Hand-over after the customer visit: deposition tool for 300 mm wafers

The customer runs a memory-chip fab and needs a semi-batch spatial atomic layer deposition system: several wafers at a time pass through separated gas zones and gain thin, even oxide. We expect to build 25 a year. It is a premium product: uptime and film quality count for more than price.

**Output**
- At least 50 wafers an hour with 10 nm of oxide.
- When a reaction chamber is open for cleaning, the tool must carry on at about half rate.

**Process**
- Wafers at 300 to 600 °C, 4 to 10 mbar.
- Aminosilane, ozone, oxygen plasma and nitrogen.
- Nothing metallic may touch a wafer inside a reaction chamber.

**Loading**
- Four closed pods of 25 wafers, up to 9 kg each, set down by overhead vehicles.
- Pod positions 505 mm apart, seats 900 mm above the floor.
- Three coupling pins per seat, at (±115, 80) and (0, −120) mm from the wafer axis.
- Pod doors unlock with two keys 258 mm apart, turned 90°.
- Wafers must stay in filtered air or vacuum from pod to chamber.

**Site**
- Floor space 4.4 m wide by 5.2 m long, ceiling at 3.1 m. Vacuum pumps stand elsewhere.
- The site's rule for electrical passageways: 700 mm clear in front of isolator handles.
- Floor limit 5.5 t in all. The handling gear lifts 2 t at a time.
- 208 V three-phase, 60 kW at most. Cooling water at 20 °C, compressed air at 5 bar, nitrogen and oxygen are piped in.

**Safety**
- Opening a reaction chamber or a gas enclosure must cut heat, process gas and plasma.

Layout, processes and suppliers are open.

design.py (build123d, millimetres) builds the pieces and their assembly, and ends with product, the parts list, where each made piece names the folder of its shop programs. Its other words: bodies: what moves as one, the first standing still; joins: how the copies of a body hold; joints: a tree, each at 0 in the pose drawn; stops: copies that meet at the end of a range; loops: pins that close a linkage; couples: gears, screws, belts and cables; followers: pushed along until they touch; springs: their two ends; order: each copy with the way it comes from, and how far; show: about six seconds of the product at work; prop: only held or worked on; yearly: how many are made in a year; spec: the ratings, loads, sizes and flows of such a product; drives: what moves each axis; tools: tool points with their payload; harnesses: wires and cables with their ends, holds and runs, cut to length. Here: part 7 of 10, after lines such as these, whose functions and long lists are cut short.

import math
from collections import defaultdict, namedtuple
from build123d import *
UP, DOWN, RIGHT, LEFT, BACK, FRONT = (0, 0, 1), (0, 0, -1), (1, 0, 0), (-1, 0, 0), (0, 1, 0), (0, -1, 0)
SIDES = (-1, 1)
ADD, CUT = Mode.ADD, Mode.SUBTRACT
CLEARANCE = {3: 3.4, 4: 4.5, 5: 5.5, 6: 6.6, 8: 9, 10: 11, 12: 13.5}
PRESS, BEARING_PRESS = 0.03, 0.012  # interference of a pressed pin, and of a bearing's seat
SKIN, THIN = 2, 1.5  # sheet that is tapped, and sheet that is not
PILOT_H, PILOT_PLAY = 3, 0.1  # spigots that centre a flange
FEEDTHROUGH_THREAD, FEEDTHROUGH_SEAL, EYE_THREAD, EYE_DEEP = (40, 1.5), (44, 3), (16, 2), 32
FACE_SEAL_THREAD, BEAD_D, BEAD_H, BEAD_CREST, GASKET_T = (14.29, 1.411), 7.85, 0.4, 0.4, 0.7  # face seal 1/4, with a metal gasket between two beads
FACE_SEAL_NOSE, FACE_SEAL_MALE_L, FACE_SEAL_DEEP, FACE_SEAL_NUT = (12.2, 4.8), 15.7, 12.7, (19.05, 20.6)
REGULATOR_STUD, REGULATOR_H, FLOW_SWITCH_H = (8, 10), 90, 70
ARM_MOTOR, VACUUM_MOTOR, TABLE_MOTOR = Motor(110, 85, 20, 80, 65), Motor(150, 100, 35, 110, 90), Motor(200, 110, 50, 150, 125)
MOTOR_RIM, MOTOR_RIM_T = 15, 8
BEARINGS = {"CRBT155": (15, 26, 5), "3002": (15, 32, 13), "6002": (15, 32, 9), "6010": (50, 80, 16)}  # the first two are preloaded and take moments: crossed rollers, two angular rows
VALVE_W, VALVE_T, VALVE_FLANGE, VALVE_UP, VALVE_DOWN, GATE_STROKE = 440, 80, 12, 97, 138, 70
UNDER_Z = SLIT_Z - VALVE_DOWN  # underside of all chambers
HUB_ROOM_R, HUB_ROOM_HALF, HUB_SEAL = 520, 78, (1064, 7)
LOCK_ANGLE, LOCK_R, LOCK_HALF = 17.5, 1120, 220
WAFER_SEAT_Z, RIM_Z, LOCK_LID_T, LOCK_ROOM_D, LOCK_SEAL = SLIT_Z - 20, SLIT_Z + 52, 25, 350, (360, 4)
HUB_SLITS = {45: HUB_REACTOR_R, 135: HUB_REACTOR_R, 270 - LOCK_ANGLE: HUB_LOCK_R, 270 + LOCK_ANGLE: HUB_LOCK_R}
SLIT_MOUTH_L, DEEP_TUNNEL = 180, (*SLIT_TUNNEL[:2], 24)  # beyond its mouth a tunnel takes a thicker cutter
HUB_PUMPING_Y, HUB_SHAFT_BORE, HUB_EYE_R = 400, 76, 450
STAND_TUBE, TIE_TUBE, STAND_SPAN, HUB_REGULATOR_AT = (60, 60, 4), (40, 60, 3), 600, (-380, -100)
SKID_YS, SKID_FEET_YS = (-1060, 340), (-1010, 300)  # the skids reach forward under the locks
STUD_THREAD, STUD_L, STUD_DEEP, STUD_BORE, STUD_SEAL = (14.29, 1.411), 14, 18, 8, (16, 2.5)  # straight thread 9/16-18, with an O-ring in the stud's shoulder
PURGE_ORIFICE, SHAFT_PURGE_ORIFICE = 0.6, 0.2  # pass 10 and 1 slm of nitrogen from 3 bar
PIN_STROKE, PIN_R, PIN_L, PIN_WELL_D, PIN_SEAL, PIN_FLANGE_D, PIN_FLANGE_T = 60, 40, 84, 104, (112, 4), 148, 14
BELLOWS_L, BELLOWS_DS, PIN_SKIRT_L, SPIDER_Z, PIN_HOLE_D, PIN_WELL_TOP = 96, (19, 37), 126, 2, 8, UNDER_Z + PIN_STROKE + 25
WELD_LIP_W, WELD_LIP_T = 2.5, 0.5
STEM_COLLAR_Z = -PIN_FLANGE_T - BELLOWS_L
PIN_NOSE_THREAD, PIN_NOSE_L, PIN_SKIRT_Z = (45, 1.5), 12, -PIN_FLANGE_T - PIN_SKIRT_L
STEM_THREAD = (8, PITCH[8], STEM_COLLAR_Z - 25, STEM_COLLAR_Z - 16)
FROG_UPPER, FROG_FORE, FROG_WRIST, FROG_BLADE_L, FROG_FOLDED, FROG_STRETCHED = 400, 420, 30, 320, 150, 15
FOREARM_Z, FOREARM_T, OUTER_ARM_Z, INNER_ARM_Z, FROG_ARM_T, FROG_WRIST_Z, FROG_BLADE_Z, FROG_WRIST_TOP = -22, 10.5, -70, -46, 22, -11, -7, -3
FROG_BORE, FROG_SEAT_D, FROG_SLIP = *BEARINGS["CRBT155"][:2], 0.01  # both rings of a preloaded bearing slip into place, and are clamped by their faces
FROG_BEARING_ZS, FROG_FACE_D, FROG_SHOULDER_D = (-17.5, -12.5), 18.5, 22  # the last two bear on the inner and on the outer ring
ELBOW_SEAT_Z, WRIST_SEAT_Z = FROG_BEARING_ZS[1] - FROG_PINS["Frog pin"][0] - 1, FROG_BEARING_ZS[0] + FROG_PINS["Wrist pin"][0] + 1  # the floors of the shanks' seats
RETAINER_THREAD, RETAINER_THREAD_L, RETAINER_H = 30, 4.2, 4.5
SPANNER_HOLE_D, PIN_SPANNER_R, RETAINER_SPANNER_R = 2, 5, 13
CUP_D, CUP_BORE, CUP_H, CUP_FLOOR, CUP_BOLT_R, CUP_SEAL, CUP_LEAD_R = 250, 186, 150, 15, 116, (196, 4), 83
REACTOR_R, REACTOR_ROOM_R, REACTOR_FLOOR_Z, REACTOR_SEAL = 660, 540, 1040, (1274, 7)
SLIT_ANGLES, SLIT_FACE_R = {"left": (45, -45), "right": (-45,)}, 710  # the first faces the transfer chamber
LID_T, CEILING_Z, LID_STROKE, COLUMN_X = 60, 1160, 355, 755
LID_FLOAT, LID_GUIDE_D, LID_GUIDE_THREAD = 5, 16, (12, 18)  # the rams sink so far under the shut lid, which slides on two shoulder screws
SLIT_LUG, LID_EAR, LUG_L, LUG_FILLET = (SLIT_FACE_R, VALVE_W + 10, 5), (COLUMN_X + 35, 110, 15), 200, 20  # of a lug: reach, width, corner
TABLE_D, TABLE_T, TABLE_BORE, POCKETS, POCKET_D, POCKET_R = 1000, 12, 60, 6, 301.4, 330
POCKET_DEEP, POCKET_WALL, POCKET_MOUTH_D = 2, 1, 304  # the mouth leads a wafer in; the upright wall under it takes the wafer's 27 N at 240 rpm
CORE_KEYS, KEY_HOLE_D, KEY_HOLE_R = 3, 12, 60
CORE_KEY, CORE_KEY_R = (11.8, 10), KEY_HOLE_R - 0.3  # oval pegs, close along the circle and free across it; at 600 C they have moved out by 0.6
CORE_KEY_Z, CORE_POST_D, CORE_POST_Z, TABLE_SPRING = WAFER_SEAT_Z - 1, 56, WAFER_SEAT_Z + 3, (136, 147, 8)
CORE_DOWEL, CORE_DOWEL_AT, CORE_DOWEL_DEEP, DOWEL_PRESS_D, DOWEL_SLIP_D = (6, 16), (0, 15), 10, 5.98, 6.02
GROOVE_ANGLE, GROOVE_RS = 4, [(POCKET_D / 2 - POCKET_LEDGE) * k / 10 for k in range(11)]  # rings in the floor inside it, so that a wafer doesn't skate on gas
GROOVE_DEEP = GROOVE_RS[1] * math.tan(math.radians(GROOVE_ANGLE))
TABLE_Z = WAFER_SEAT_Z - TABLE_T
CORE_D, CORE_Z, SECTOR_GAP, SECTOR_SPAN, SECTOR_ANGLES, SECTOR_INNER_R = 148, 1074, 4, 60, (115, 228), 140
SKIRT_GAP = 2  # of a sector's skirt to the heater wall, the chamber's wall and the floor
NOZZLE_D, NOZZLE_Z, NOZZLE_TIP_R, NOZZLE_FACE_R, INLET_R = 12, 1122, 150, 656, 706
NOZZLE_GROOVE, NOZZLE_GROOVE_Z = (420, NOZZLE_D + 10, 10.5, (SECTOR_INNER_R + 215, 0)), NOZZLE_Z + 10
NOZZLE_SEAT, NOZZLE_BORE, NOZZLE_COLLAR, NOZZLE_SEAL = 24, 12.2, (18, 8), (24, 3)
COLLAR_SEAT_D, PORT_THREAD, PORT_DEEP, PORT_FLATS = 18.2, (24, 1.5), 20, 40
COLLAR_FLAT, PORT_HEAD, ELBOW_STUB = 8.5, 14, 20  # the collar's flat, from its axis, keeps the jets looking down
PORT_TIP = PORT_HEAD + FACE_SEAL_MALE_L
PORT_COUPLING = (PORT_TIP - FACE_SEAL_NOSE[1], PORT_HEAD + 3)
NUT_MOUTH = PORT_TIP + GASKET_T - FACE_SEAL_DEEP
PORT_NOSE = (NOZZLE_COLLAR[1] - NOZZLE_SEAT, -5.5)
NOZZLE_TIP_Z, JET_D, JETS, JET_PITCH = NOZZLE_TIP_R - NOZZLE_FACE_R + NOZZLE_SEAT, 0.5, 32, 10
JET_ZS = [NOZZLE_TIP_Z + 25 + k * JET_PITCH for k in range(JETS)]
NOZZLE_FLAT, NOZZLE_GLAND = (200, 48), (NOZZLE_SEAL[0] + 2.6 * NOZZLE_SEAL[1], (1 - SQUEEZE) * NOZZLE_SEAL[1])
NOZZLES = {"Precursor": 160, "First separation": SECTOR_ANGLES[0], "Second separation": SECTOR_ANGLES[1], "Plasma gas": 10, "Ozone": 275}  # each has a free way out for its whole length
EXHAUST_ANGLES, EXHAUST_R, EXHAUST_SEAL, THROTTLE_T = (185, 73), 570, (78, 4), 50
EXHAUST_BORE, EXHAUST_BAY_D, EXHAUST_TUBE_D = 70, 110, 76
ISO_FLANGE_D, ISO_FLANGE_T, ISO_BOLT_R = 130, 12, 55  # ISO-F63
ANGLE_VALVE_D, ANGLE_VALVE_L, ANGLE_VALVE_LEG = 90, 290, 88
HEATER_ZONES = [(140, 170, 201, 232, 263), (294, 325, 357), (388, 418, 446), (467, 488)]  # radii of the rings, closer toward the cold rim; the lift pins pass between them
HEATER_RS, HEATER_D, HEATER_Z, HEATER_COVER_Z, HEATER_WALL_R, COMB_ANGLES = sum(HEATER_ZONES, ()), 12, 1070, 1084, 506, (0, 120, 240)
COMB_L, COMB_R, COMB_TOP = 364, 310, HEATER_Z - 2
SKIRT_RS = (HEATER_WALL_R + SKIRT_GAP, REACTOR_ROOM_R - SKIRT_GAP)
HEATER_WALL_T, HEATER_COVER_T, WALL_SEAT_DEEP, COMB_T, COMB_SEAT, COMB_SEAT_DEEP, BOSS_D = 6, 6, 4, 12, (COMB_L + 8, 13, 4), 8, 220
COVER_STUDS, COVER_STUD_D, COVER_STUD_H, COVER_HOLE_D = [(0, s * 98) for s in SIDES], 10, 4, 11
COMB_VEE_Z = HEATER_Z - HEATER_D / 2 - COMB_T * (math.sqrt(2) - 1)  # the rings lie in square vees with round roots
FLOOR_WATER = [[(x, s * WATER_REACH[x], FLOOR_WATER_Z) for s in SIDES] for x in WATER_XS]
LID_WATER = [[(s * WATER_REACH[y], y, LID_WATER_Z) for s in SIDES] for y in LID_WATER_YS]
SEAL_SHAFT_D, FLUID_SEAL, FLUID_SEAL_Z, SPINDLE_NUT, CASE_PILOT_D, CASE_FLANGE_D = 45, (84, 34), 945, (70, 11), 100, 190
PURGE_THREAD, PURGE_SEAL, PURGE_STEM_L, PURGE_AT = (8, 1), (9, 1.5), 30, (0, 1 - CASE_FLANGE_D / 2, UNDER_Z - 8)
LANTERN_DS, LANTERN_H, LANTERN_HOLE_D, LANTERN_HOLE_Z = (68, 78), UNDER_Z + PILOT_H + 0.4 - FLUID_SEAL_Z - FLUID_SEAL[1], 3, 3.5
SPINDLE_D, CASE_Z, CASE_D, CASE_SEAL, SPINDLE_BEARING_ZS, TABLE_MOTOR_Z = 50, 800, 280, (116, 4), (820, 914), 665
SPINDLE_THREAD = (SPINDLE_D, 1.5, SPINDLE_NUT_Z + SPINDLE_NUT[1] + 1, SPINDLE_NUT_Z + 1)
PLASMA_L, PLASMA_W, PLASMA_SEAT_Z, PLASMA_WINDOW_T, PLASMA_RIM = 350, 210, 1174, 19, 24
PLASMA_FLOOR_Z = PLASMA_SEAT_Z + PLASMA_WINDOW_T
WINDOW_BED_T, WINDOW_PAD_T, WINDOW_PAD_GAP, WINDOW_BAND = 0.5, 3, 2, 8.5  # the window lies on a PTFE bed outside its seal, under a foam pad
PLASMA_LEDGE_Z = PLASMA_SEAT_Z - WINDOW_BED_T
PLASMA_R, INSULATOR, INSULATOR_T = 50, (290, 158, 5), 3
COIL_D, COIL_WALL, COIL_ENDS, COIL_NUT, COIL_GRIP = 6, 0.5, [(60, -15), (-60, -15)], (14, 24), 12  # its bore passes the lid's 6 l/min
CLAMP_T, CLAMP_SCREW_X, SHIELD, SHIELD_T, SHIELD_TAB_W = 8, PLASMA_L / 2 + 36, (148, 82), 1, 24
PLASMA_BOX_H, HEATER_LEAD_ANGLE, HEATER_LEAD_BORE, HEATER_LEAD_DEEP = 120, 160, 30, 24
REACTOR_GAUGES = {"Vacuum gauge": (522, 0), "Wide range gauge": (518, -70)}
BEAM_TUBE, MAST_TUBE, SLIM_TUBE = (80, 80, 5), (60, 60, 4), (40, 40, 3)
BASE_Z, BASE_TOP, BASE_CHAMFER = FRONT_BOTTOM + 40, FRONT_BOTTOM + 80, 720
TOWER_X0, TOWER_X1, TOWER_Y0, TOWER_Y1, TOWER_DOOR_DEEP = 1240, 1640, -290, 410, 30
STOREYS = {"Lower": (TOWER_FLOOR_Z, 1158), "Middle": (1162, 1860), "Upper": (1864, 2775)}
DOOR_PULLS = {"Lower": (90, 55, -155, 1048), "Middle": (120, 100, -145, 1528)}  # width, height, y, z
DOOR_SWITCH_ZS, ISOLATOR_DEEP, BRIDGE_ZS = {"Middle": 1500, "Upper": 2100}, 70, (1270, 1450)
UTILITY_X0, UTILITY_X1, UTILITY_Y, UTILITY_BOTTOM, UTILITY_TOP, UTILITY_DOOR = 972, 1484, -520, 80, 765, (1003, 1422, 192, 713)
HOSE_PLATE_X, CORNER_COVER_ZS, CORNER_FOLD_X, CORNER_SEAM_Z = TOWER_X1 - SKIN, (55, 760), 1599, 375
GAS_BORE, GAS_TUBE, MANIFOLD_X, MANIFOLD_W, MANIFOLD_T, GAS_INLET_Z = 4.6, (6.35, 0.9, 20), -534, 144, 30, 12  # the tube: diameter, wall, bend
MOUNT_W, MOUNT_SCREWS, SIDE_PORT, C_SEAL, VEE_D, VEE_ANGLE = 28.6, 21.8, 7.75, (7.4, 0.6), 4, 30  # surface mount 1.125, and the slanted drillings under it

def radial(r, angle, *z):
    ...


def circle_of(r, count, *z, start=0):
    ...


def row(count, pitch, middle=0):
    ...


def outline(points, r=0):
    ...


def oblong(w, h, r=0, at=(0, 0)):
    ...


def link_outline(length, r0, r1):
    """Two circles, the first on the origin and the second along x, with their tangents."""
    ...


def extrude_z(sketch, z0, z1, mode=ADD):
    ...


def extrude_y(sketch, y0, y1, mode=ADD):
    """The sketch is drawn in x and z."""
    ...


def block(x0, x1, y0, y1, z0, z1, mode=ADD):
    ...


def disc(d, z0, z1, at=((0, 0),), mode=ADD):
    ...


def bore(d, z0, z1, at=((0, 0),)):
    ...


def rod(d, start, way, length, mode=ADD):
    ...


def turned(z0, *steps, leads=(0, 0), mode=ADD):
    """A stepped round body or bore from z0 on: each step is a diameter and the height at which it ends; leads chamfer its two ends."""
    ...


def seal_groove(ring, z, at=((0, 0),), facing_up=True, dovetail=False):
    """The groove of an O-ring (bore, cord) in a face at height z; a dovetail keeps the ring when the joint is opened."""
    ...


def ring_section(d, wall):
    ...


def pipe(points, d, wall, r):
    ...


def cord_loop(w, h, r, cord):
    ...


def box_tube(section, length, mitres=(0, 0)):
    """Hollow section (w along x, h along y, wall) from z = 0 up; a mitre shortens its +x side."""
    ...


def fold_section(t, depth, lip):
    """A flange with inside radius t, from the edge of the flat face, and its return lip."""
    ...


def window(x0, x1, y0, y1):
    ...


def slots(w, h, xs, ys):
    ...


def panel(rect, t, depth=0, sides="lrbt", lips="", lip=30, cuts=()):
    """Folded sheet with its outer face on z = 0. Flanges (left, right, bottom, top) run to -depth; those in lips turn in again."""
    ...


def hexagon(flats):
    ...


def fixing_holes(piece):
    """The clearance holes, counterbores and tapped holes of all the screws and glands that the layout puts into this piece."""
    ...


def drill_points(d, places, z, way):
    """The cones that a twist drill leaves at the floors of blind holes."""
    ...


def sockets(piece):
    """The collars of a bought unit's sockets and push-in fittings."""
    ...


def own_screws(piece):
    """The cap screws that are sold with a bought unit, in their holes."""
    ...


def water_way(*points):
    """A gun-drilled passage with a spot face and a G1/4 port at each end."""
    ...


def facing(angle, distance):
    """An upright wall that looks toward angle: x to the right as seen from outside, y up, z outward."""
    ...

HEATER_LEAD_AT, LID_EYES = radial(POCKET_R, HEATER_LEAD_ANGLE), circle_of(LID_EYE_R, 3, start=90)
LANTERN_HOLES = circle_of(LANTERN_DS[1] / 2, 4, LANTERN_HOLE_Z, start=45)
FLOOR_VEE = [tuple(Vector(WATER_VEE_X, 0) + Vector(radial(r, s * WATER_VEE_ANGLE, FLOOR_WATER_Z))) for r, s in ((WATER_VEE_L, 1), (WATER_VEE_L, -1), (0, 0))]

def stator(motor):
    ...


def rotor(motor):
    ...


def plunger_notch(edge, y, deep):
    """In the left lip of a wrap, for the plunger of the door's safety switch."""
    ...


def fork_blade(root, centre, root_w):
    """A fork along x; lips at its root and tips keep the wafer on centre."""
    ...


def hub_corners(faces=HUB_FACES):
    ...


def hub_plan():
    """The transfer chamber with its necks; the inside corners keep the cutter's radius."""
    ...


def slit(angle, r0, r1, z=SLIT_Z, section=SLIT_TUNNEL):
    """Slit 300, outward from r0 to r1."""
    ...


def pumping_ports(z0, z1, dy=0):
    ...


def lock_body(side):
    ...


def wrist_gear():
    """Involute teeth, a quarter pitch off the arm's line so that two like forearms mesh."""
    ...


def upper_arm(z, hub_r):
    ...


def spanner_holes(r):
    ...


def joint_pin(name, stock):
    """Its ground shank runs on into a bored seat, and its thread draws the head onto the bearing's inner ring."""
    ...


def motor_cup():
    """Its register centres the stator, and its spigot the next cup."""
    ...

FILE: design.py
def make_pin_lift_flange():
    # The bellows is laser-welded to the thin lip in its bore; its skirt takes the cylinder's nose
    with BuildPart() as piece:
        turned(PIN_SKIRT_Z, (78, -PIN_FLANGE_T), (PIN_FLANGE_D, 0), leads=(0.5, 0.5))
        turned(PIN_SKIRT_Z, (PIN_NOSE_THREAD[0], PIN_SKIRT_Z + PIN_NOSE_L + 5), (PIN_NOSE_THREAD[0] - PIN_NOSE_THREAD[1], -PIN_FLANGE_T),
               (BELLOWS_DS[0], WELD_LIP_T - PIN_FLANGE_T), (BELLOWS_DS[0] + 2 * WELD_LIP_W, 0), mode=CUT)
        seal_groove(PIN_SEAL, 0)
        fixing_holes("Pin lift flange")
    return piece.part


def make_pin_lift_bellows():
    # Edge-welded
    with BuildPart() as piece:
        disc(BELLOWS_DS[1], 0, BELLOWS_L)
        bore(BELLOWS_DS[0], 0, BELLOWS_L)
    return piece.part


def make_pin_lift_stem():
    # The bellows is laser-welded to the thin lip of its collar, and its tip carries the spider
    with BuildPart() as piece:
        d, pitch, tip, end = STEM_THREAD
        turned(tip, (d, end), (6.2, end + 3), (BELLOWS_DS[1] - 2 * WELD_LIP_W, STEM_COLLAR_Z - WELD_LIP_T), (BELLOWS_DS[1], STEM_COLLAR_Z),
               (14, SPIDER_Z), (9.9, SPIDER_Z + 8), leads=(0.8, 0.5))
    return piece.part


def make_pin_cylinder_body():
    # Its spring bolt locks the rod at the bottom when the air fails, and two reed switches prove the pins down or up
    with BuildPart() as piece:
        turned(-6, (58, 0), (PIN_NOSE_THREAD[0], PIN_NOSE_L), leads=(0, 1))
        extrude_z(oblong(47, 47, 5), -112, -6)
        rod(20, (0, 0, -98), FRONT, 42)  # end lock
        for z in row(2, PIN_STROKE, -55):
            block(8, 14, 23, 27, z - 11, z + 11)  # reed switches
        bore(12.1, -104, PIN_NOSE_L)
        sockets("Pin cylinder body")
    return piece.part


def make_pin_cylinder_rod():
    with BuildPart() as piece:
        disc(12, -103.9, 17)
        bore(8, 3, 17)
    return piece.part


def make_pin_spider():
    with BuildPart() as piece:
        extrude_z(outline(circle_of(PIN_R + 14, 3), 7), 0, 8)
        bore(10, 0, 8)
        bore(5.1, 2, 8, circle_of(PIN_R, 3))
    return piece.part


def make_lift_pin():
    # Set in ceramic cement
    with BuildPart() as piece:
        disc(5, 0, PIN_L + 6)
        fillet(piece.edges().sort_by(Axis.Z)[-1], 2)
    return piece.part


def make_roughing_valve():
    # Outlet: KF40 flange
    with BuildPart() as piece:
        extrude_z(oblong(100, 64, 10), -10, 0)
        disc(44.5, -33, -10)
        extrude_z(oblong(64, 64, 8), -211, -33)
        revolve(Plane.XY.offset(-65) * outline([(0, -30), (22.2, -30), (22.2, -60.6), (27.5, -62), (27.5, -65), (0, -65)]), Axis((0, 0, -65), BACK))
        rod(41.2, (0, -65, -65), BACK, 2.5, CUT)
        rod(36, (0, -65, -65), BACK, 65, CUT)
        bore(38, -90, 0)
        fixing_holes("Roughing valve")
        sockets("Roughing valve")
    return piece.part


def make_vacuum_gauge():
    with BuildPart() as piece:
        turned(-115, (55, -30), (20, -8), (26, 0), (STUD_THREAD[0], STUD_L))
        bore(GAS_BORE, -30, STUD_L)
        seal_groove(STUD_SEAL, 0)
        sockets("Vacuum gauge")
    return piece.part


def make_wide_range_gauge():
    # Its switch ends the venting and frees the gate or lid at the room's pressure
    with BuildPart() as piece:
        turned(-95, (44, -30), (20, -8), (26, 0), (STUD_THREAD[0], STUD_L))
        bore(GAS_BORE, -30, STUD_L)
        seal_groove(STUD_SEAL, 0)
        sockets("Wide range gauge")
    return piece.part


def make_relief_valve():
    # Its poppet lifts at 70 mbar over the room, and the air holds it shut under vacuum
    with BuildPart() as piece:
        turned(-45, (22, -8), (26, 0), (STUD_THREAD[0], STUD_L))
        extrude_z(hexagon(24), -20, -8)
        bore(STUD_BORE, -25, STUD_L)
        bore(10, -45, -28)  # outlet
        seal_groove(STUD_SEAL, 0)
    return piece.part


def make_gas_valve():
    # Surface mount 1.125: the gas comes in by the side port, and the diaphragm shuts the centre port, by which it leaves
    with BuildPart() as piece:
        extrude_z(oblong(MOUNT_W, MOUNT_W), 0, 8)
        turned(8, (22, 30), (MOUNT_W, 80), (10, 90))
        bore(GAS_BORE, 0, 12, [(0, 0), (0, SIDE_PORT)])
        own_screws("Gas valve")
        sockets("Gas valve")
    return piece.part


def make_purge_valve():
    # Shut without pilot air; its orifice sets the flow
    with BuildPart() as piece:
        turned(-STUD_L, (STUD_THREAD[0], 0), (28, 30), (34, 80), (10, 90))
        turned(-STUD_L, (PURGE_ORIFICE, 1 - STUD_L), (GAS_BORE, 20), mode=CUT)
        seal_groove(STUD_SEAL, 0, facing_up=False)
        sockets("Purge valve")
    return piece.part


def make_shaft_purge_valve():
    # Shut without pilot air, so that the reactor pumps down; its orifice sets the flow
    with BuildPart() as piece:
        turned(-PURGE_STEM_L, (14, 0), (PURGE_THREAD[0], 10))
        for d, start, length in ((28, 7.5, 30.5), (34, -23, 50), (10, -73, 10)):
            rod(d, (0, start, -PURGE_STEM_L), FRONT, length)
        turned(-PURGE_STEM_L, (3, 9), (SHAFT_PURGE_ORIFICE, 10), mode=CUT)
        seal_groove(PURGE_SEAL, 0)
        sockets("Shaft purge valve")
    return piece.part


def make_nitrogen_regulator():
    with BuildPart() as piece:
        turned(-REGULATOR_H, (44, -40), (36, 0), REGULATOR_STUD)
        rod(40, (0, -18, -62), FRONT, 18)  # gauge
        sockets("Nitrogen regulator")
    return piece.part


def make_left_lock_body():
    with BuildPart() as piece:
        lock_body(-1)
        fixing_holes("Left lock body")
    return piece.part


def make_right_lock_body():
    with BuildPart() as piece:
        lock_body(1)
        fixing_holes("Right lock body")
    return piece.part


def make_lock_lid():
    with BuildPart() as piece:
        disc(2 * LOCK_HALF - 10, 0, LOCK_LID_T)
        fixing_holes("Lock lid")
    return piece.part


def make_stand_leg():
    with BuildPart() as piece:
        box_tube(STAND_TUBE, UNDER_Z - 16 - BASE_TOP)
    return piece.part


def make_stand_skid():
    with BuildPart() as piece:
        box_tube(BEAM_TUBE, SKID_YS[1] - SKID_YS[0])
    return piece.part


def make_stand_tie():
    with BuildPart() as piece:
        box_tube(TIE_TUBE, STAND_SPAN - STAND_TUBE[0])
    return piece.part


def make_stand_pad():
    with BuildPart() as piece:
        extrude_z(oblong(STAND_SPAN + 76, 76, 6), -16, 0)
        fixing_holes("Stand pad")
    return piece.part


def make_transfer_chamber():
    with BuildPart() as piece:
        extrude_z(hub_plan(), -VALVE_DOWN, HUB_ROOM_HALF)
        disc(CUP_BORE - PILOT_PLAY, -VALVE_DOWN - PILOT_H, -VALVE_DOWN)
        bore(2 * HUB_ROOM_R, -HUB_ROOM_HALF, HUB_ROOM_HALF)
        bore(HUB_SHAFT_BORE, -VALVE_DOWN - PILOT_H, 0)
        for angle, r in HUB_SLITS.items():
            slit(angle, HUB_ROOM_R - 40, r, 0, DEEP_TUNNEL)
            slit(angle, r - SLIT_MOUTH_L, r, 0)
        seal_groove(HUB_SEAL, HUB_ROOM_HALF)
        pumping_ports(-VALVE_DOWN, -HUB_ROOM_HALF, HUB_PUMPING_Y)
        fixing_holes("Transfer chamber")
    return piece.part


def make_transfer_lid():
    with BuildPart() as piece:
        extrude_z(outline(hub_corners()), HUB_ROOM_HALF, VALVE_DOWN)
        disc(CUP_BORE - PILOT_PLAY, VALVE_DOWN, VALVE_DOWN + PILOT_H)
        bore(HUB_SHAFT_BORE, 0, VALVE_DOWN + PILOT_H)
        bore(EYE_THREAD[0], VALVE_DOWN - EYE_DEEP, VALVE_DOWN, circle_of(HUB_EYE_R, 3, start=90))  # for eye bolts
        fixing_holes("Transfer lid")
    return piece.part


def make_motor_cup():
    with BuildPart() as piece:
        motor_cup()
        fixing_holes("Motor cup")
    return piece.part


def make_end_cup():
    # Closes the stack and takes the feedthrough
    with BuildPart() as piece:
        motor_cup()
        fixing_holes("End cup")
    return piece.part


def make_motor_feedthrough():
    with BuildPart() as piece:
        turned(-40, (34, -12), (56, 0), (40, 13))
        seal_groove(FEEDTHROUGH_SEAL, 0)
        sockets("Motor feedthrough")
    return piece.part


def make_vacuum_motor_stator():
    with BuildPart() as piece:
        stator(VACUUM_MOTOR)
        fixing_holes("Vacuum motor stator")
    return piece.part


def make_vacuum_motor_rotor():
    with BuildPart() as piece:
        rotor(VACUUM_MOTOR)
        fixing_holes("Vacuum motor rotor")
    return piece.part


def make_outer_shaft():
    with BuildPart() as piece:
        seat = CUP_FLOOR + VACUUM_MOTOR.high - VALVE_DOWN - CUP_H
        turned(seat, (VACUUM_MOTOR.rotor, seat + 10), (70, OUTER_ARM_Z), leads=(0.5, 0.5))
        bore(40, seat, OUTER_ARM_Z)
        fixing_holes("Outer shaft")
    return piece.part


def make_inner_shaft():
    with BuildPart() as piece:
        seat = CUP_FLOOR + VACUUM_MOTOR.high - VALVE_DOWN - 2 * CUP_H
        turned(seat, (VACUUM_MOTOR.rotor, seat + 10), (30, INNER_ARM_Z), leads=(0.5, 0.5))
        fixing_holes("Inner shaft")
    return piece.part


def make_outer_upper_arm():
    with BuildPart() as piece:
        upper_arm(OUTER_ARM_Z, 40)
        bore(34, OUTER_ARM_Z, 0)
        fixing_holes("Outer upper arm")
    return piece.part


def make_inner_upper_arm():
    with BuildPart() as piece:
        upper_arm(INNER_ARM_Z, 21)
        fixing_holes("Inner upper arm")
    return piece.part


def make_forearm():
    # Its toothed end meshes with the other forearm's and keeps the blade straight; its steel grows with heat as the bearings do
    with BuildPart() as piece:
        ends = [(0, 0), (FROG_FORE, 0)]
        extrude_z(link_outline(FROG_FORE, 12, 20), FOREARM_Z, FOREARM_Z + FOREARM_T)
        extrude_z(wrist_gear(), FOREARM_Z, FOREARM_Z + FOREARM_T)
        bore(FROG_SEAT_D + FROG_SLIP, FOREARM_Z, FROG_BEARING_ZS[1], ends)
        bore(FROG_SHOULDER_D, FOREARM_Z, 0, ends)
        fixing_holes("Forearm")
    return piece.part


def make_frog_pin(stock=0):
    # The elbow's pin
    with BuildPart() as piece:
        joint_pin("Frog pin", stock)
    return piece.part


def make_wrist_pin(stock=0):
    with BuildPart() as piece:
        joint_pin("Wrist pin", stock)
    return piece.part


def make_bearing_retainer():
    # Screws into the forearm and clamps the bearing's outer ring against its shoulder
    with BuildPart() as piece:
        turned(-RETAINER_H, (RETAINER_THREAD, RETAINER_THREAD_L - RETAINER_H), (RETAINER_THREAD - 1.6, 0), leads=(0.3, 0))
        bore(FROG_SHOULDER_D, -RETAINER_H, 0)
        bore(SPANNER_HOLE_D, -RETAINER_H, SPANNER_HOLE_D - RETAINER_H, spanner_holes(RETAINER_SPANNER_R))
        drill_points(SPANNER_HOLE_D, spanner_holes(RETAINER_SPANNER_R), SPANNER_HOLE_D - RETAINER_H, UP)
    return piece.part


def make_frog_wrist():
    with BuildPart() as piece:
        pivots, high = [(0, s * FROG_WRIST) for s in SIDES], FROG_BEARING_ZS[1]
        extrude_z(oblong(95, 100, 14, (28, 0)), FROG_WRIST_Z, FROG_WRIST_TOP)
        block(46, 80, -50, 50, FROG_BLADE_Z, FROG_WRIST_TOP, CUT)  # the blade's seat
        disc(FROG_FACE_D, high, FROG_WRIST_Z, pivots)
        bore(FROG_BORE, high, WRIST_SEAT_Z, pivots)
        fixing_holes("Frog wrist")
    return piece.part


def make_vacuum_blade():
    with BuildPart() as piece:
        fork_blade(48, FROG_BLADE_L, 76)
        fixing_holes("Vacuum blade")
    return piece.part


# ---- Reactor


def plasma_outline(grow):
    return oblong(PLASMA_L + 2 * grow, PLASMA_W + 2 * grow, PLASMA_R + grow)


def window_band():
    return plasma_outline(PLASMA_RIM) - plasma_outline(PLASMA_RIM - WINDOW_BAND)


def reactor_outline(angles, reach, wide, r):
    """The reactor's circle with a lug toward each angle."""
    with BuildSketch() as sketch:
        with Locations(Rot(0, 0, 90)):
            Circle(REACTOR_R)
        with Locations(*[Rot(0, 0, angle) * Pos(reach - LUG_L / 2, 0) for angle in angles]):
            RectangleRounded(LUG_L, wide, r)
        fillet([v for v in sketch.vertices() if abs(math.hypot(v.X, v.Y) - REACTOR_R) < 0.01 and abs(v.X) > 1], LUG_FILLET)
    return sketch.sketch


def collar_seat():
    """Round, with a flat on top for the one on the nozzle's collar."""
    return ring_section(COLLAR_SEAT_D, 0) - oblong(COLLAR_SEAT_D, 4, 0, (0, COLLAR_FLAT + 2.1))


def core_blank(*collar):
    """The lower core as it is turned; its pegs are milled from the collar."""
    with BuildPart() as blank:
        turned(CORE_Z, (CORE_D, TABLE_Z), *collar, (CORE_POST_D, CORE_POST_Z), leads=(0.5, 0.5))
        turned(CORE_Z, (SEAL_SHAFT_D, HEATER_COVER_Z), leads=(0.5, 0), mode=CUT)
    return blank.part


def reactor_body(slits):
    extrude_z(reactor_outline(slits, *SLIT_LUG), UNDER_Z, RIM_Z)
    bore(2 * REACTOR_ROOM_R, REACTOR_FLOOR_Z, RIM_Z)
    disc(BOSS_D, REACTOR_FLOOR_Z, HEATER_COVER_Z)
    disc(COVER_STUD_D, HEATER_COVER_Z, HEATER_COVER_Z + COVER_STUD_H, COVER_STUDS)
    turned(UNDER_Z, (CASE_PILOT_D, UNDER_Z + PILOT_H + 0.5), (SPINDLE_D, CORE_Z - 4), (CORE_D + 8, HEATER_COVER_Z), mode=CUT)
    extrude_z(ring_section(2 * HEATER_WALL_R + 2, HEATER_WALL_T + 2), REACTOR_FLOOR_Z - WALL_SEAT_DEEP, REACTOR_FLOOR_Z, CUT)
    for angle in COMB_ANGLES:
        extrude_z(Rot(0, 0, angle) * oblong(*COMB_SEAT, (COMB_R, 0)), REACTOR_FLOOR_Z - COMB_SEAT_DEEP, REACTOR_FLOOR_Z, CUT)
    for angle in slits:
        slit(angle, REACTOR_ROOM_R - 40, SLIT_FACE_R)
    bore(PIN_WELL_D, UNDER_Z, REACTOR_FLOOR_Z, [radial(POCKET_R, slits[0])])
    exhausts = [radial(EXHAUST_R, angle) for angle in EXHAUST_ANGLES]
    bore(EXHAUST_BAY_D, REACTOR_FLOOR_Z, RIM_Z, exhausts)
    bore(EXHAUST_BORE, UNDER_Z, REACTOR_FLOOR_Z, exhausts)
    seal_groove(EXHAUST_SEAL, UNDER_Z, exhausts, facing_up=False)
    seal_groove(REACTOR_SEAL, RIM_Z, dovetail=True)
    for angle in NOZZLES.values():
        extrude(facing(angle, NOZZLE_FACE_R) * oblong(*NOZZLE_FLAT, 0, (0, NOZZLE_Z)), 10, dir=radial(1, angle, 0), mode=CUT)
        extrude(facing(angle, NOZZLE_FACE_R) * Pos(0, NOZZLE_Z) * collar_seat(), NOZZLE_SEAT, dir=radial(-1, angle, 0), mode=CUT)
        for d, depth in ((NOZZLE_BORE, NOZZLE_FACE_R - REACTOR_ROOM_R + 5), (PORT_THREAD[0], PORT_DEEP), NOZZLE_GLAND):
            rod(d, radial(NOZZLE_FACE_R, angle, NOZZLE_Z), radial(-1, angle, 0), depth, CUT)
    bore(STUD_THREAD[0], UNDER_Z, UNDER_Z + STUD_DEEP, REACTOR_GAUGES.values())
    bore(STUD_BORE, UNDER_Z, REACTOR_FLOOR_Z, REACTOR_GAUGES.values())
    bore(FEEDTHROUGH_THREAD[0], UNDER_Z, UNDER_Z + HEATER_LEAD_DEEP, [HEATER_LEAD_AT])
    bore(HEATER_LEAD_BORE, UNDER_Z, REACTOR_FLOOR_Z, [HEATER_LEAD_AT])
    for ends in (*FLOOR_WATER, FLOOR_VEE):
        water_way(*ends)


def port_blank():
    """The nozzle port as it is turned: thread, relief, the neck for its O-ring, the head, and a face seal 1/4 male."""
    with BuildPart() as blank:
        turned(PORT_NOSE[0], (PORT_THREAD[0], PORT_NOSE[1]), (21.6, PORT_NOSE[1] + 3), (PORT_THREAD[0], 0), (47, PORT_HEAD), (FACE_SEAL_NOSE[0], PORT_COUPLING[1]),
               (FACE_SEAL_THREAD[0], PORT_COUPLING[0]), (FACE_SEAL_NOSE[0], PORT_TIP - BEAD_H), leads=(1, 0))
        with Locations((0, 0, PORT_TIP - BEAD_H / 2)):
            Cone((BEAD_D + BEAD_CREST) / 2 + BEAD_H, (BEAD_D + BEAD_CREST) / 2, BEAD_H)
        bore(GAS_BORE, PORT_NOSE[0], PORT_TIP)
    return blank.part


def coil_way():
    corners, (start, end) = [(124, -55), (124, 55), (-124, 55), (-124, -55)], COIL_ENDS
    top = RIM_Z + LID_T + CLAMP_T + PLASMA_BOX_H - COIL_NUT[1] + COIL_GRIP - PLASMA_FLOOR_Z - SHIELD_T - INSULATOR_T
    turns = [(x, y, 3 + 14 * k) for k in range(3) for x, y in corners]
    return [(*start, top), (*start, 3), (start[0], -55, 3), *turns, (end[0], -55, 31), (*end, 31), (*end, top)], COIL_D, COIL_WALL, 15


def make_left_reactor_body():
    with BuildPart() as piece:
        reactor_body(SLIT_ANGLES["left"])
        fixing_holes("Left reactor body")
    return piece.part


def make_right_reactor_body():
    with BuildPart() as piece:
        reactor_body(SLIT_ANGLES["right"])
        fixing_holes("Right reactor body")
    return piece.part


def make_reactor_lid():
    # Its ears lie on the lifting columns
    with BuildPart() as piece:
        top = RIM_Z + LID_T
        extrude_z(reactor_outline((0, 180), *LID_EAR), RIM_Z, top)
        disc(2 * REACTOR_ROOM_R - 4, CEILING_Z, RIM_Z)
        extrude_z(Pos(POCKET_R, 0) * plasma_outline(1), CEILING_Z, PLASMA_SEAT_Z, CUT)
        extrude_z(Pos(POCKET_R, 0) * plasma_outline(PLASMA_RIM + 0.25), PLASMA_LEDGE_Z, top, CUT)
        extrude_z(Pos(POCKET_R, 0) * (plasma_outline(PLASMA_RIM / 2 + 2.6) - plasma_outline(PLASMA_RIM / 2 - 2.6)), PLASMA_SEAT_Z - 3, PLASMA_SEAT_Z, CUT)
        turned(CEILING_Z, (STUD_BORE, top - STUD_DEEP), (STUD_THREAD[0], top), mode=CUT)  # centre purge
        bore(EYE_THREAD[0], top - EYE_DEEP, top, LID_EYES)  # for eye bolts
        for ends in LID_WATER:
            water_way(*ends)
        fixing_holes("Reactor lid")
    return piece.part


def make_centre_ring():
    # Narrows the way round the core, so that the centre purge parts the zones
    with BuildPart() as piece:
        extrude_z(ring_section(2 * SECTOR_INNER_R - 1, SECTOR_INNER_R - CORE_D / 2 - 4), WAFER_SEAT_Z + SECTOR_GAP, CEILING_Z)
        fixing_holes("Centre ring")
    return piece.part


def make_separation_sector():
    # Low ceiling with a groove for its nozzle; its skirt fills the channel between heater wall and chamber wall
    with BuildPart() as piece:
        under, foot, (rim, outer) = WAFER_SEAT_Z + SECTOR_GAP, REACTOR_FLOOR_Z + SKIRT_GAP, SKIRT_RS
        section = outline([(SECTOR_INNER_R, under), (rim, under), (rim, foot), (outer, foot), (outer, CEILING_Z), (SECTOR_INNER_R, CEILING_Z)])
        revolve(Rot(0, 0, -SECTOR_SPAN / 2) * (Plane.XZ * section), Axis.Z, SECTOR_SPAN)
        extrude_z(oblong(*NOZZLE_GROOVE), foot, NOZZLE_GROOVE_Z, CUT)
        fixing_holes("Separation sector")
    return piece.part


def make_turntable():
    # Six wafer pockets with a lead-in, each with three pin holes, and three holes for the core's pegs
    floor = TABLE_T - POCKET_DEEP
    rings = [(r, z) for r in GROOVE_RS for z in (floor - GROOVE_DEEP, floor)]
    with BuildPart() as pocket:
        revolve(Plane.XZ * outline([*rings[1:], (POCKET_D / 2, floor), (POCKET_D / 2, floor + POCKET_WALL), (POCKET_MOUTH_D / 2, TABLE_T), (0, TABLE_T)]), Axis.Z)
    with BuildPart() as piece:
        disc(TABLE_D, 0, TABLE_T)
        bore(TABLE_BORE, 0, TABLE_T)
        bore(KEY_HOLE_D, 0, TABLE_T, circle_of(KEY_HOLE_R, CORE_KEYS))
        with PolarLocations(POCKET_R, POCKETS):
            add(pocket.part, mode=CUT)
            bore(PIN_HOLE_D, 0, TABLE_T, circle_of(PIN_R, 3))
    return piece.part


def make_lower_core():
    # Its pegs drive the table and keep it centred as the steel outgrows the quartz
    with BuildPart() as piece:
        add(core_blank())
        with BuildSketch(Plane.XY.offset(TABLE_Z)):
            with PolarLocations(CORE_KEY_R, CORE_KEYS):
                SlotOverall(*CORE_KEY, rotation=90)
        extrude(amount=CORE_KEY_Z - TABLE_Z)
        fixing_holes("Lower core")
    return piece.part


def make_upper_core():
    # Screwed hard onto the lower core's post; only its spring bears on the quartz
    with BuildPart() as piece:
        inside, outside, high = TABLE_SPRING
        turned(CORE_POST_Z, (inside - 0.5, WAFER_SEAT_Z + high), (CORE_D, WAFER_SEAT_Z + 16), leads=(0.5, 2))
        fixing_holes("Upper core")
    return piece.part


def make_core_dowel():
    with BuildPart() as piece:
        turned(0, CORE_DOWEL, leads=(0.5, 0.5))
    return piece.part


def make_table_spring():
    # Wave spring with flat ends, free height 14
    with BuildPart() as piece:
        inside, outside, high = TABLE_SPRING
        disc(outside, 0, high)
        bore(inside, 0, high)
    return piece.part


def make_spindle(stock=0):
    # Magnetic, as the fluid seal needs; its nut sets both bearings against the case
    with BuildPart() as piece:
        foot, (d, pitch, tip, end) = TABLE_MOTOR_Z + TABLE_MOTOR.high, SPINDLE_THREAD
        turned(foot, (TABLE_MOTOR.rotor, foot + 10), (SPINDLE_D + 8, SPINDLE_BEARING_ZS[0]), (SPINDLE_D + BEARING_PRESS + stock, end - 3), (d - 2.4, end), (d, tip),
               (SEAL_SHAFT_D - 0.04 + stock, HEATER_COVER_Z), leads=(0.5, 1 + stock / 2))
        fixing_holes("Spindle")
        drill_points(CORE_DOWEL[0] - 0.2, [CORE_DOWEL_AT], HEATER_COVER_Z - CORE_DOWEL_DEEP, DOWN)
    return piece.part


def make_spindle_nut():
    with BuildPart() as piece:
        d, high = SPINDLE_NUT
        turned(0, (d, high), leads=(4.5, 0.5))
        bore(SPINDLE_D, 0, high)
        with PolarLocations(d / 2, 4):
            block(-2.5, 2.5, -3, 3, 0, high, CUT)
    return piece.part

def make_spindle_case():
    # Nitrogen enters above the seal, and sweeps the shaft and the heater space
    with BuildPart() as piece:
        outside, width = BEARINGS["6010"][1:]
        turned(CASE_Z, (CASE_D, CASE_Z + 15), (110, UNDER_Z - 15), (CASE_FLANGE_D, UNDER_Z), (CASE_PILOT_D - PILOT_PLAY, UNDER_Z + PILOT_H), leads=(0.5, 0.5))
        seat = outside - BEARING_PRESS
        turned(CASE_Z, (seat, SPINDLE_BEARING_ZS[0] + width), (outside - 8, SPINDLE_BEARING_ZS[1]), (seat, FLUID_SEAL_Z), (FLUID_SEAL[0], UNDER_Z + PILOT_H), leads=(1, 1), mode=CUT)
        seal_groove(CASE_SEAL, UNDER_Z)
        block(-20, 20, -CASE_FLANGE_D / 2, PURGE_AT[1], UNDER_Z - 15, UNDER_Z, CUT)  # flat for the purge valve's O-ring
        rod(PURGE_THREAD[0], PURGE_AT, BACK, 12, CUT)
        rod(4, PURGE_AT, BACK, CASE_FLANGE_D / 2, CUT)
        fixing_holes("Spindle case")
    return piece.part


def make_table_motor_case():
    with BuildPart() as piece:
        turned(TABLE_MOTOR_Z - 15, (CASE_D, CASE_Z), leads=(1, 0.5))
        turned(TABLE_MOTOR_Z - 15, (FEEDTHROUGH_THREAD[0], TABLE_MOTOR_Z), (TABLE_MOTOR.d + 2 * MOTOR_RIM + PILOT_PLAY, TABLE_MOTOR_Z + 5), (CASE_D - 40, CASE_Z), leads=(0, 0.5), mode=CUT)
        fixing_holes("Table motor case")
    return piece.part


def make_fluid_seal():
    with BuildPart() as piece:
        disc(FLUID_SEAL[0] + PRESS, 0, FLUID_SEAL[1])
        bore(SEAL_SHAFT_D + 0.1, 0, FLUID_SEAL[1])
    return piece.part


def make_lantern_ring():
    # Props the fluid seal against the reactor's floor; the purge runs round its waist and in through four holes
    with BuildPart() as piece:
        inside, waist = LANTERN_DS
        turned(0, (waist, 2 * LANTERN_HOLE_Z), (FLUID_SEAL[0] - 0.2, LANTERN_H), leads=(0.3, 0.5))
        bore(inside, 0, LANTERN_H)
        for x, y, z in LANTERN_HOLES:
            rod(LANTERN_HOLE_D, (0, 0, z), Vector(x, y).normalized(), waist, CUT)
    return piece.part


def make_table_motor_stator():
    with BuildPart() as piece:
        stator(TABLE_MOTOR)
        fixing_holes("Table motor stator")
    return piece.part


def make_table_motor_rotor():
    with BuildPart() as piece:
        rotor(TABLE_MOTOR)
        fixing_holes("Table motor rotor")
    return piece.part


def make_throttle_valve():
    with BuildPart() as piece:
        disc(130, -THROTTLE_T, 0)
        block(-35, 35, 60, 170, 4 - THROTTLE_T, -4)
        bore(70, -THROTTLE_T, 0)
        block(-2, 2, -36, 36, 4 - THROTTLE_T, -4)  # vane, open
        seal_groove(EXHAUST_SEAL, -THROTTLE_T, facing_up=False)
        fixing_holes("Throttle valve")
        sockets("Throttle valve")
    return piece.part


def make_isolation_valve():
    # Its spring shuts it when air or power fails; ISO-F63 flanges, of which the side one takes the pump line
    with BuildPart() as piece:
        turned(-ANGLE_VALVE_L, (ANGLE_VALVE_D, -40), (EXHAUST_TUBE_D, -ISO_FLANGE_T), (ISO_FLANGE_D, 0), leads=(2, 0.5))
        outlet = (-ANGLE_VALVE_LEG, 0, -ANGLE_VALVE_LEG)
        rod(EXHAUST_TUBE_D, outlet, RIGHT, ANGLE_VALVE_LEG)
        rod(ISO_FLANGE_D, outlet, RIGHT, ISO_FLANGE_T)
        turned(-130, (ANGLE_VALVE_D - 10, -46), (EXHAUST_BORE, 0), mode=CUT)
        rod(EXHAUST_BORE, outlet, RIGHT, ANGLE_VALVE_LEG, CUT)
        for y, z in circle_of(ISO_BOLT_R, 4, start=45):
            rod(CLEARANCE[8], Vector(outlet) + Vector(0, y, z), RIGHT, ISO_FLANGE_T, CUT)
        own_screws("Isolation valve")
        sockets("Isolation valve")
    return piece.part


def make_heater_feedthrough():
    # Carries the four zones' power and thermocouples; its probe is the limiter's own thermocouple
    with BuildPart() as piece:
        turned(-45, (34, -12), (56, 0), (40, 18), (6, HEATER_COVER_Z - UNDER_Z - 8))
        seal_groove(FEEDTHROUGH_SEAL, 0)
        sockets("Heater feedthrough")
    return piece.part


def make_heater_comb():
    with BuildPart() as piece:
        block(*row(2, COMB_L, COMB_R), -COMB_T / 2, COMB_T / 2, REACTOR_FLOOR_Z - COMB_SEAT_DEEP, COMB_TOP)
        block(HEATER_RS[-1], HEATER_WALL_R, -COMB_T, COMB_T, HEATER_Z - HEATER_D / 2, COMB_TOP, CUT)
        for r in HEATER_RS:
            extrude_y(outline([(r, COMB_VEE_Z), (r + 50, COMB_VEE_Z + 50), (r - 50, COMB_VEE_Z + 50)], COMB_T), -COMB_T, COMB_T, CUT)
    return piece.part


def make_heater():
    # Thirteen rings in four zones, each zone with a thermocouple, whose leads run in a cross bar to the stem that plugs onto the feedthrough
    with BuildPart() as piece:
        for r in HEATER_RS:
            Torus(r, HEATER_D / 2, rotation=(0, 0, 90))
        block(HEATER_RS[0] - 8, HEATER_RS[-1] + 8, -14, 14, -8, 8)
        disc(24, UNDER_Z + 18 - HEATER_Z, 0, [(POCKET_R, 0)])
        bore(6.5, UNDER_Z - HEATER_Z, 8, [(POCKET_R, 0)])  # for the limiter's thermocouple
        disc(4, 8, 13, [(zone[len(zone) // 2] - 8, 8) for zone in HEATER_ZONES])  # the zones' thermocouples
    return piece.part


def make_heater_wall():
    with BuildPart() as piece:
        extrude_z(ring_section(2 * HEATER_WALL_R, HEATER_WALL_T), REACTOR_FLOOR_Z - WALL_SEAT_DEEP, HEATER_COVER_Z)
    return piece.part


def make_heater_cover():
    # Two studs on the reactor's boss keep it centred, with its holes over the lift pins
    with BuildPart() as piece:
        extrude_z(ring_section(2 * HEATER_WALL_R, HEATER_WALL_R - CORE_D / 2 - 4), HEATER_COVER_Z, HEATER_COVER_Z + HEATER_COVER_T)
        with Locations(*[Rot(0, 0, angle) * Pos(POCKET_R, 0) for angle in SLIT_ANGLES["left"]]):
            bore(COVER_HOLE_D, HEATER_COVER_Z, HEATER_COVER_Z + HEATER_COVER_T, circle_of(PIN_R, 3))
        bore(COVER_HOLE_D, HEATER_COVER_Z, HEATER_COVER_Z + HEATER_COVER_T, COVER_STUDS)
    return piece.part


def make_gas_nozzle():
    # Closed tube with a collar, and a row of jets underneath
    with BuildPart() as piece:
        turned(NOZZLE_TIP_Z, (NOZZLE_D, 0), NOZZLE_COLLAR)
        bore(NOZZLE_D - 4, NOZZLE_TIP_Z + 3, NOZZLE_COLLAR[1])
        block(-NOZZLE_D, NOZZLE_D, COLLAR_FLAT, NOZZLE_D, 0, NOZZLE_COLLAR[1], CUT)
        with Locations(*[Pos(0, -5, z) * Rot(90, 0, 0) for z in JET_ZS]):
            Cylinder(JET_D / 2, 4, mode=CUT)
    return piece.part


def make_nozzle_port():
    # Screws down onto the nozzle's collar; with the elbow's nut undone it screws out, and the nozzle is drawn.
    with BuildPart() as piece:
        add(port_blank())
        extrude_z(hexagon(PORT_FLATS), -NOZZLE_SEAT, PORT_TIP, Mode.INTERSECT)
        turned(0, (GAS_BORE, PORT_TIP), leads=(0, (BEAD_D - BEAD_CREST - GAS_BORE) / 2), mode=CUT)  # the bead's inner flank
    return piece.part


def make_gas_elbow():
    # Face seal 1/4 female: a swivel nut with its gasket, and a stub to which the line is welded
    with BuildPart() as piece:
        (flats, length), corner = FACE_SEAL_NUT, INLET_R - NOZZLE_FACE_R
        extrude_z(hexagon(flats), NUT_MOUTH, NUT_MOUTH + length)
        disc(8.9, NUT_MOUTH + length, corner)
        extrude_z(oblong(12, 12), corner - 6, corner + 6)
        rod(GAS_TUBE[0], (0, 0, corner), FRONT, ELBOW_STUB)
        turned(NUT_MOUTH, (FACE_SEAL_THREAD[0], PORT_TIP), (GAS_BORE, corner + 3), mode=CUT)
        rod(GAS_BORE - 0.1, (0, 0, corner), FRONT, ELBOW_STUB, CUT)
    return piece.part


def make_lid_actuator_column():
    with BuildPart() as piece:
        extrude_z(oblong(70, 170, 6), 0, 12)
        extrude_z(oblong(70, 100, 8), 12, RIM_Z - BASE_TOP - 30)
        block(35, 75, -30, 30, 330, 450)  # servo motor
        extrude_z(oblong(50.1, 76.1, 6), RIM_Z - BASE_TOP - 640, RIM_Z, CUT)
        fixing_holes("Lid actuator column")
        sockets("Lid actuator column")
    return piece.part


def make_lid_actuator_ram():
    with BuildPart() as piece:
        extrude_z(oblong(50, 76, 6), RIM_Z - BASE_TOP - 635, RIM_Z - BASE_TOP - LID_FLOAT)
        fixing_holes("Lid actuator ram")
    return piece.part


def make_lid_guide_screw():
    with BuildPart() as piece:
        (d, length), shoulder = LID_GUIDE_THREAD, LID_T + 2 * LID_FLOAT
        turned(-length, (d, 0), (LID_GUIDE_D, shoulder), (24, shoulder + 11))
        extrude_z(hexagon(8), shoulder + 5, shoulder + 11, CUT)
    return piece.part


def make_window_seal():
    with BuildPart() as piece:
        cord_loop(PLASMA_L + PLASMA_RIM, PLASMA_W + PLASMA_RIM, PLASMA_R + PLASMA_RIM / 2, 4)
    return piece.part


def make_plasma_window():
    with BuildPart() as piece:
        extrude_z(plasma_outline(PLASMA_RIM), PLASMA_SEAT_Z, PLASMA_FLOOR_Z)
    return piece.part


def make_window_bed():
    # Keeps the quartz off the lid's ledge
    with BuildPart() as piece:
        extrude_z(window_band(), -WINDOW_BED_T, 0)
    return piece.part


def make_window_pad():
    # Silicone sponge, squeezed by a third
    with BuildPart() as piece:
        extrude_z(window_band(), -WINDOW_PAD_T, 0)
    return piece.part


def make_window_clamp():
    # Lines the well and stops on the lid; it holds the window down through the pad
    with BuildPart() as piece:
        extrude_z(plasma_outline(PLASMA_RIM), PLASMA_FLOOR_Z + WINDOW_PAD_GAP, RIM_Z + LID_T)
        extrude_z(plasma_outline(PLASMA_RIM + 22), RIM_Z + LID_T, RIM_Z + LID_T + 8)
        extrude_z(plasma_outline(4), PLASMA_FLOOR_Z, RIM_Z + LID_T + 8, CUT)
        fixing_holes("Window clamp")
    return piece.part


def make_faraday_shield():
    # Its slits cross the coil's turns, and its tabs earth it under the window clamp's screws
    with BuildPart() as piece:
        (x, y), deep, half = SHIELD, RIM_Z + LID_T + CLAMP_T + SHIELD_T - PLASMA_FLOOR_Z, SHIELD_TAB_W / 2
        slits = slots(3, 40, row(17, 12), (-55, 55)) + slots(30, 3, (-124, 124), row(7, 12))
        panel((-x, x, -y, y), SHIELD_T, deep - 2 * SHIELD_T, cuts=slits)
        for s in SIDES:
            fold = Plane((s * (x + SHIELD_T), s * half, -deep), x_dir=(-s, 0, 0), z_dir=(0, -s, 0))
            extrude(fold * fold_section(SHIELD_T, 10, 0), SHIELD_TAB_W, dir=(0, -s, 0))
            block(s * (x + SHIELD_T), s * (CLAMP_SCREW_X + 9), -half, half, -deep, SHIELD_T - deep)
        fixing_holes("Faraday shield")
    return piece.part


def make_coil_insulator():
    with BuildPart() as piece:
        extrude_z(oblong(*INSULATOR), 0, INSULATOR_T)
    return piece.part


def make_plasma_coil():
    # Three turns of cooled tube, plated with nickel and gold
    with BuildPart() as piece:
        pipe(*coil_way())
    return piece.part


def make_plasma_housing():
    # Screens the coil and carries the matching box.
    with BuildPart() as piece:
        x, y = PLASMA_L / 2 + 12, PLASMA_W / 2 + 24
        panel((-x, x, -y, y), SKIN, PLASMA_BOX_H - 2 * SKIN, cuts=[window(-85, 85, -40, 10)])
        for s in SIDES:
            foot = Plane((-s * 40, s * (y + SKIN), -PLASMA_BOX_H), x_dir=(0, -s, 0), z_dir=(s, 0, 0))
            extrude(foot * fold_section(SKIN, 10, 0), 80, dir=(s, 0, 0))
            block(-40, 40, s * (y + SKIN), s * (y + 21), -PLASMA_BOX_H, SKIN - PLASMA_BOX_H)
        fixing_holes("Plasma housing")
    return piece.part


def make_matching_box():
    # Its two output terminals are insulated compression fittings, which pass RF current and cooling water to the coil
    with BuildPart() as piece:
        flats, length = COIL_NUT
        extrude_z(oblong(300, 200, 5), 0, 150)
        rod(16, (150, 0, 90), RIGHT, 20)  # N jack
        disc(24, -8, 0, COIL_ENDS)
        for at in COIL_ENDS:
            extrude_z(Pos(*at) * hexagon(flats), -length, -8)
        bore(COIL_D, -length, COIL_GRIP - length, COIL_ENDS)
        bore(COIL_D - 2, -length, 30, COIL_ENDS)
        fixing_holes("Matching box")
        sockets("Matching box")
    return piece.part


# ---- Process module: frame, rack, tower, gas box and covers


def slotted_profile(size, slots_a_side, core, length):
    """Aluminium T-slot profile with a core hole."""
    cell = size / slots_a_side
    neck, under, face = cell / 10, cell / 4, size / 2
    with BuildSketch() as sketch:
        RectangleRounded(size, size, 3)
        Circle(core / 2, mode=CUT)
        with PolarLocations(0, 4):
            with Locations(*[(face, y) for y in row(slots_a_side, cell)]):
                Polygon((0, -neck), (0, neck), (-neck, neck), (-neck, under), (-1.6 * neck, under), (-3 * neck, neck), (-3 * neck, -neck), (-1.6 * neck, -under), (-neck, -under), (-neck, -neck), align=None, mode=CUT)
        if slots_a_side > 1:
            with PolarLocations(size / 4, 4):
                RectangleRounded(13, 20, 3, mode=CUT)
    extrude_z(sketch.sketch, 0, length)


def tower_wrap(storey):
    deep = TOWER_X1 - TOWER_DOOR_DEEP - TOWER_X0
    panel((-TOWER_Y1, -TOWER_Y0, *STOREYS[storey]), SKIN, deep, "lr", "lr")
    if storey in DOOR_SWITCH_ZS:
        plunger_notch(-TOWER_Y1, DOOR_SWITCH_ZS[storey], deep)


def wrap_opening(x0, x1, z0, z1):
    """An opening in the side of a tower wrap that carries the hoods."""
    block(-TOWER_Y0 - SKIN, -TOWER_Y0, z0, z1, TOWER_X0 - x0, TOWER_X0 - x1, CUT)


def corner_line():
    """The middle of the sheet round the tower's chamfered corner."""
    x = TOWER_X1 - SKIN / 2
    return [(CORNER_FOLD_X, UTILITY_Y + 5), (x, UTILITY_Y + 45), (x, TOWER_Y0 - 2)]


def tower_door(z0, z1, cuts):
    panel((TOWER_Y0, TOWER_Y1, z0, z1), THIN, TOWER_DOOR_DEEP, lips="lr", lip=19, cuts=cuts)


def pull_opening(storey):
    w, h, y, z = DOOR_PULLS[storey]
    return slots(w, h, [y], [z])


def flush_pull(w, h):
    """A closed cup for an opening of w x h."""
    extrude_z(oblong(w + 10, h + 10, 4), 0, 2)
    extrude_z(oblong(w - 0.4, h - 0.4, 3), -16, 0)
    extrude_y(outline([(s * (w / 2 + out), z) for s in SIDES for out, z in ((0.4, -THIN - 0.1), (-0.3, -8))[::s]]), -8, 8)  # barbs
    extrude_z(oblong(w - 3, h - 3, 2), -14.5, 2, CUT)


def louvres(w, xs, middles):
    return slots(w, 6, xs, [z for middle in middles for z in row(5, 11, middle)])


def fan_tray(rect, deep):
    x0, x1, z0, z1 = rect
    panel((x0 + 20, x1 - 32, z0 + 5, z1 - 5), SKIN, deep - THIN, "lr", cuts=[window(x0 + 32, x1 - 44, z0 + 45, z1 - 32)])
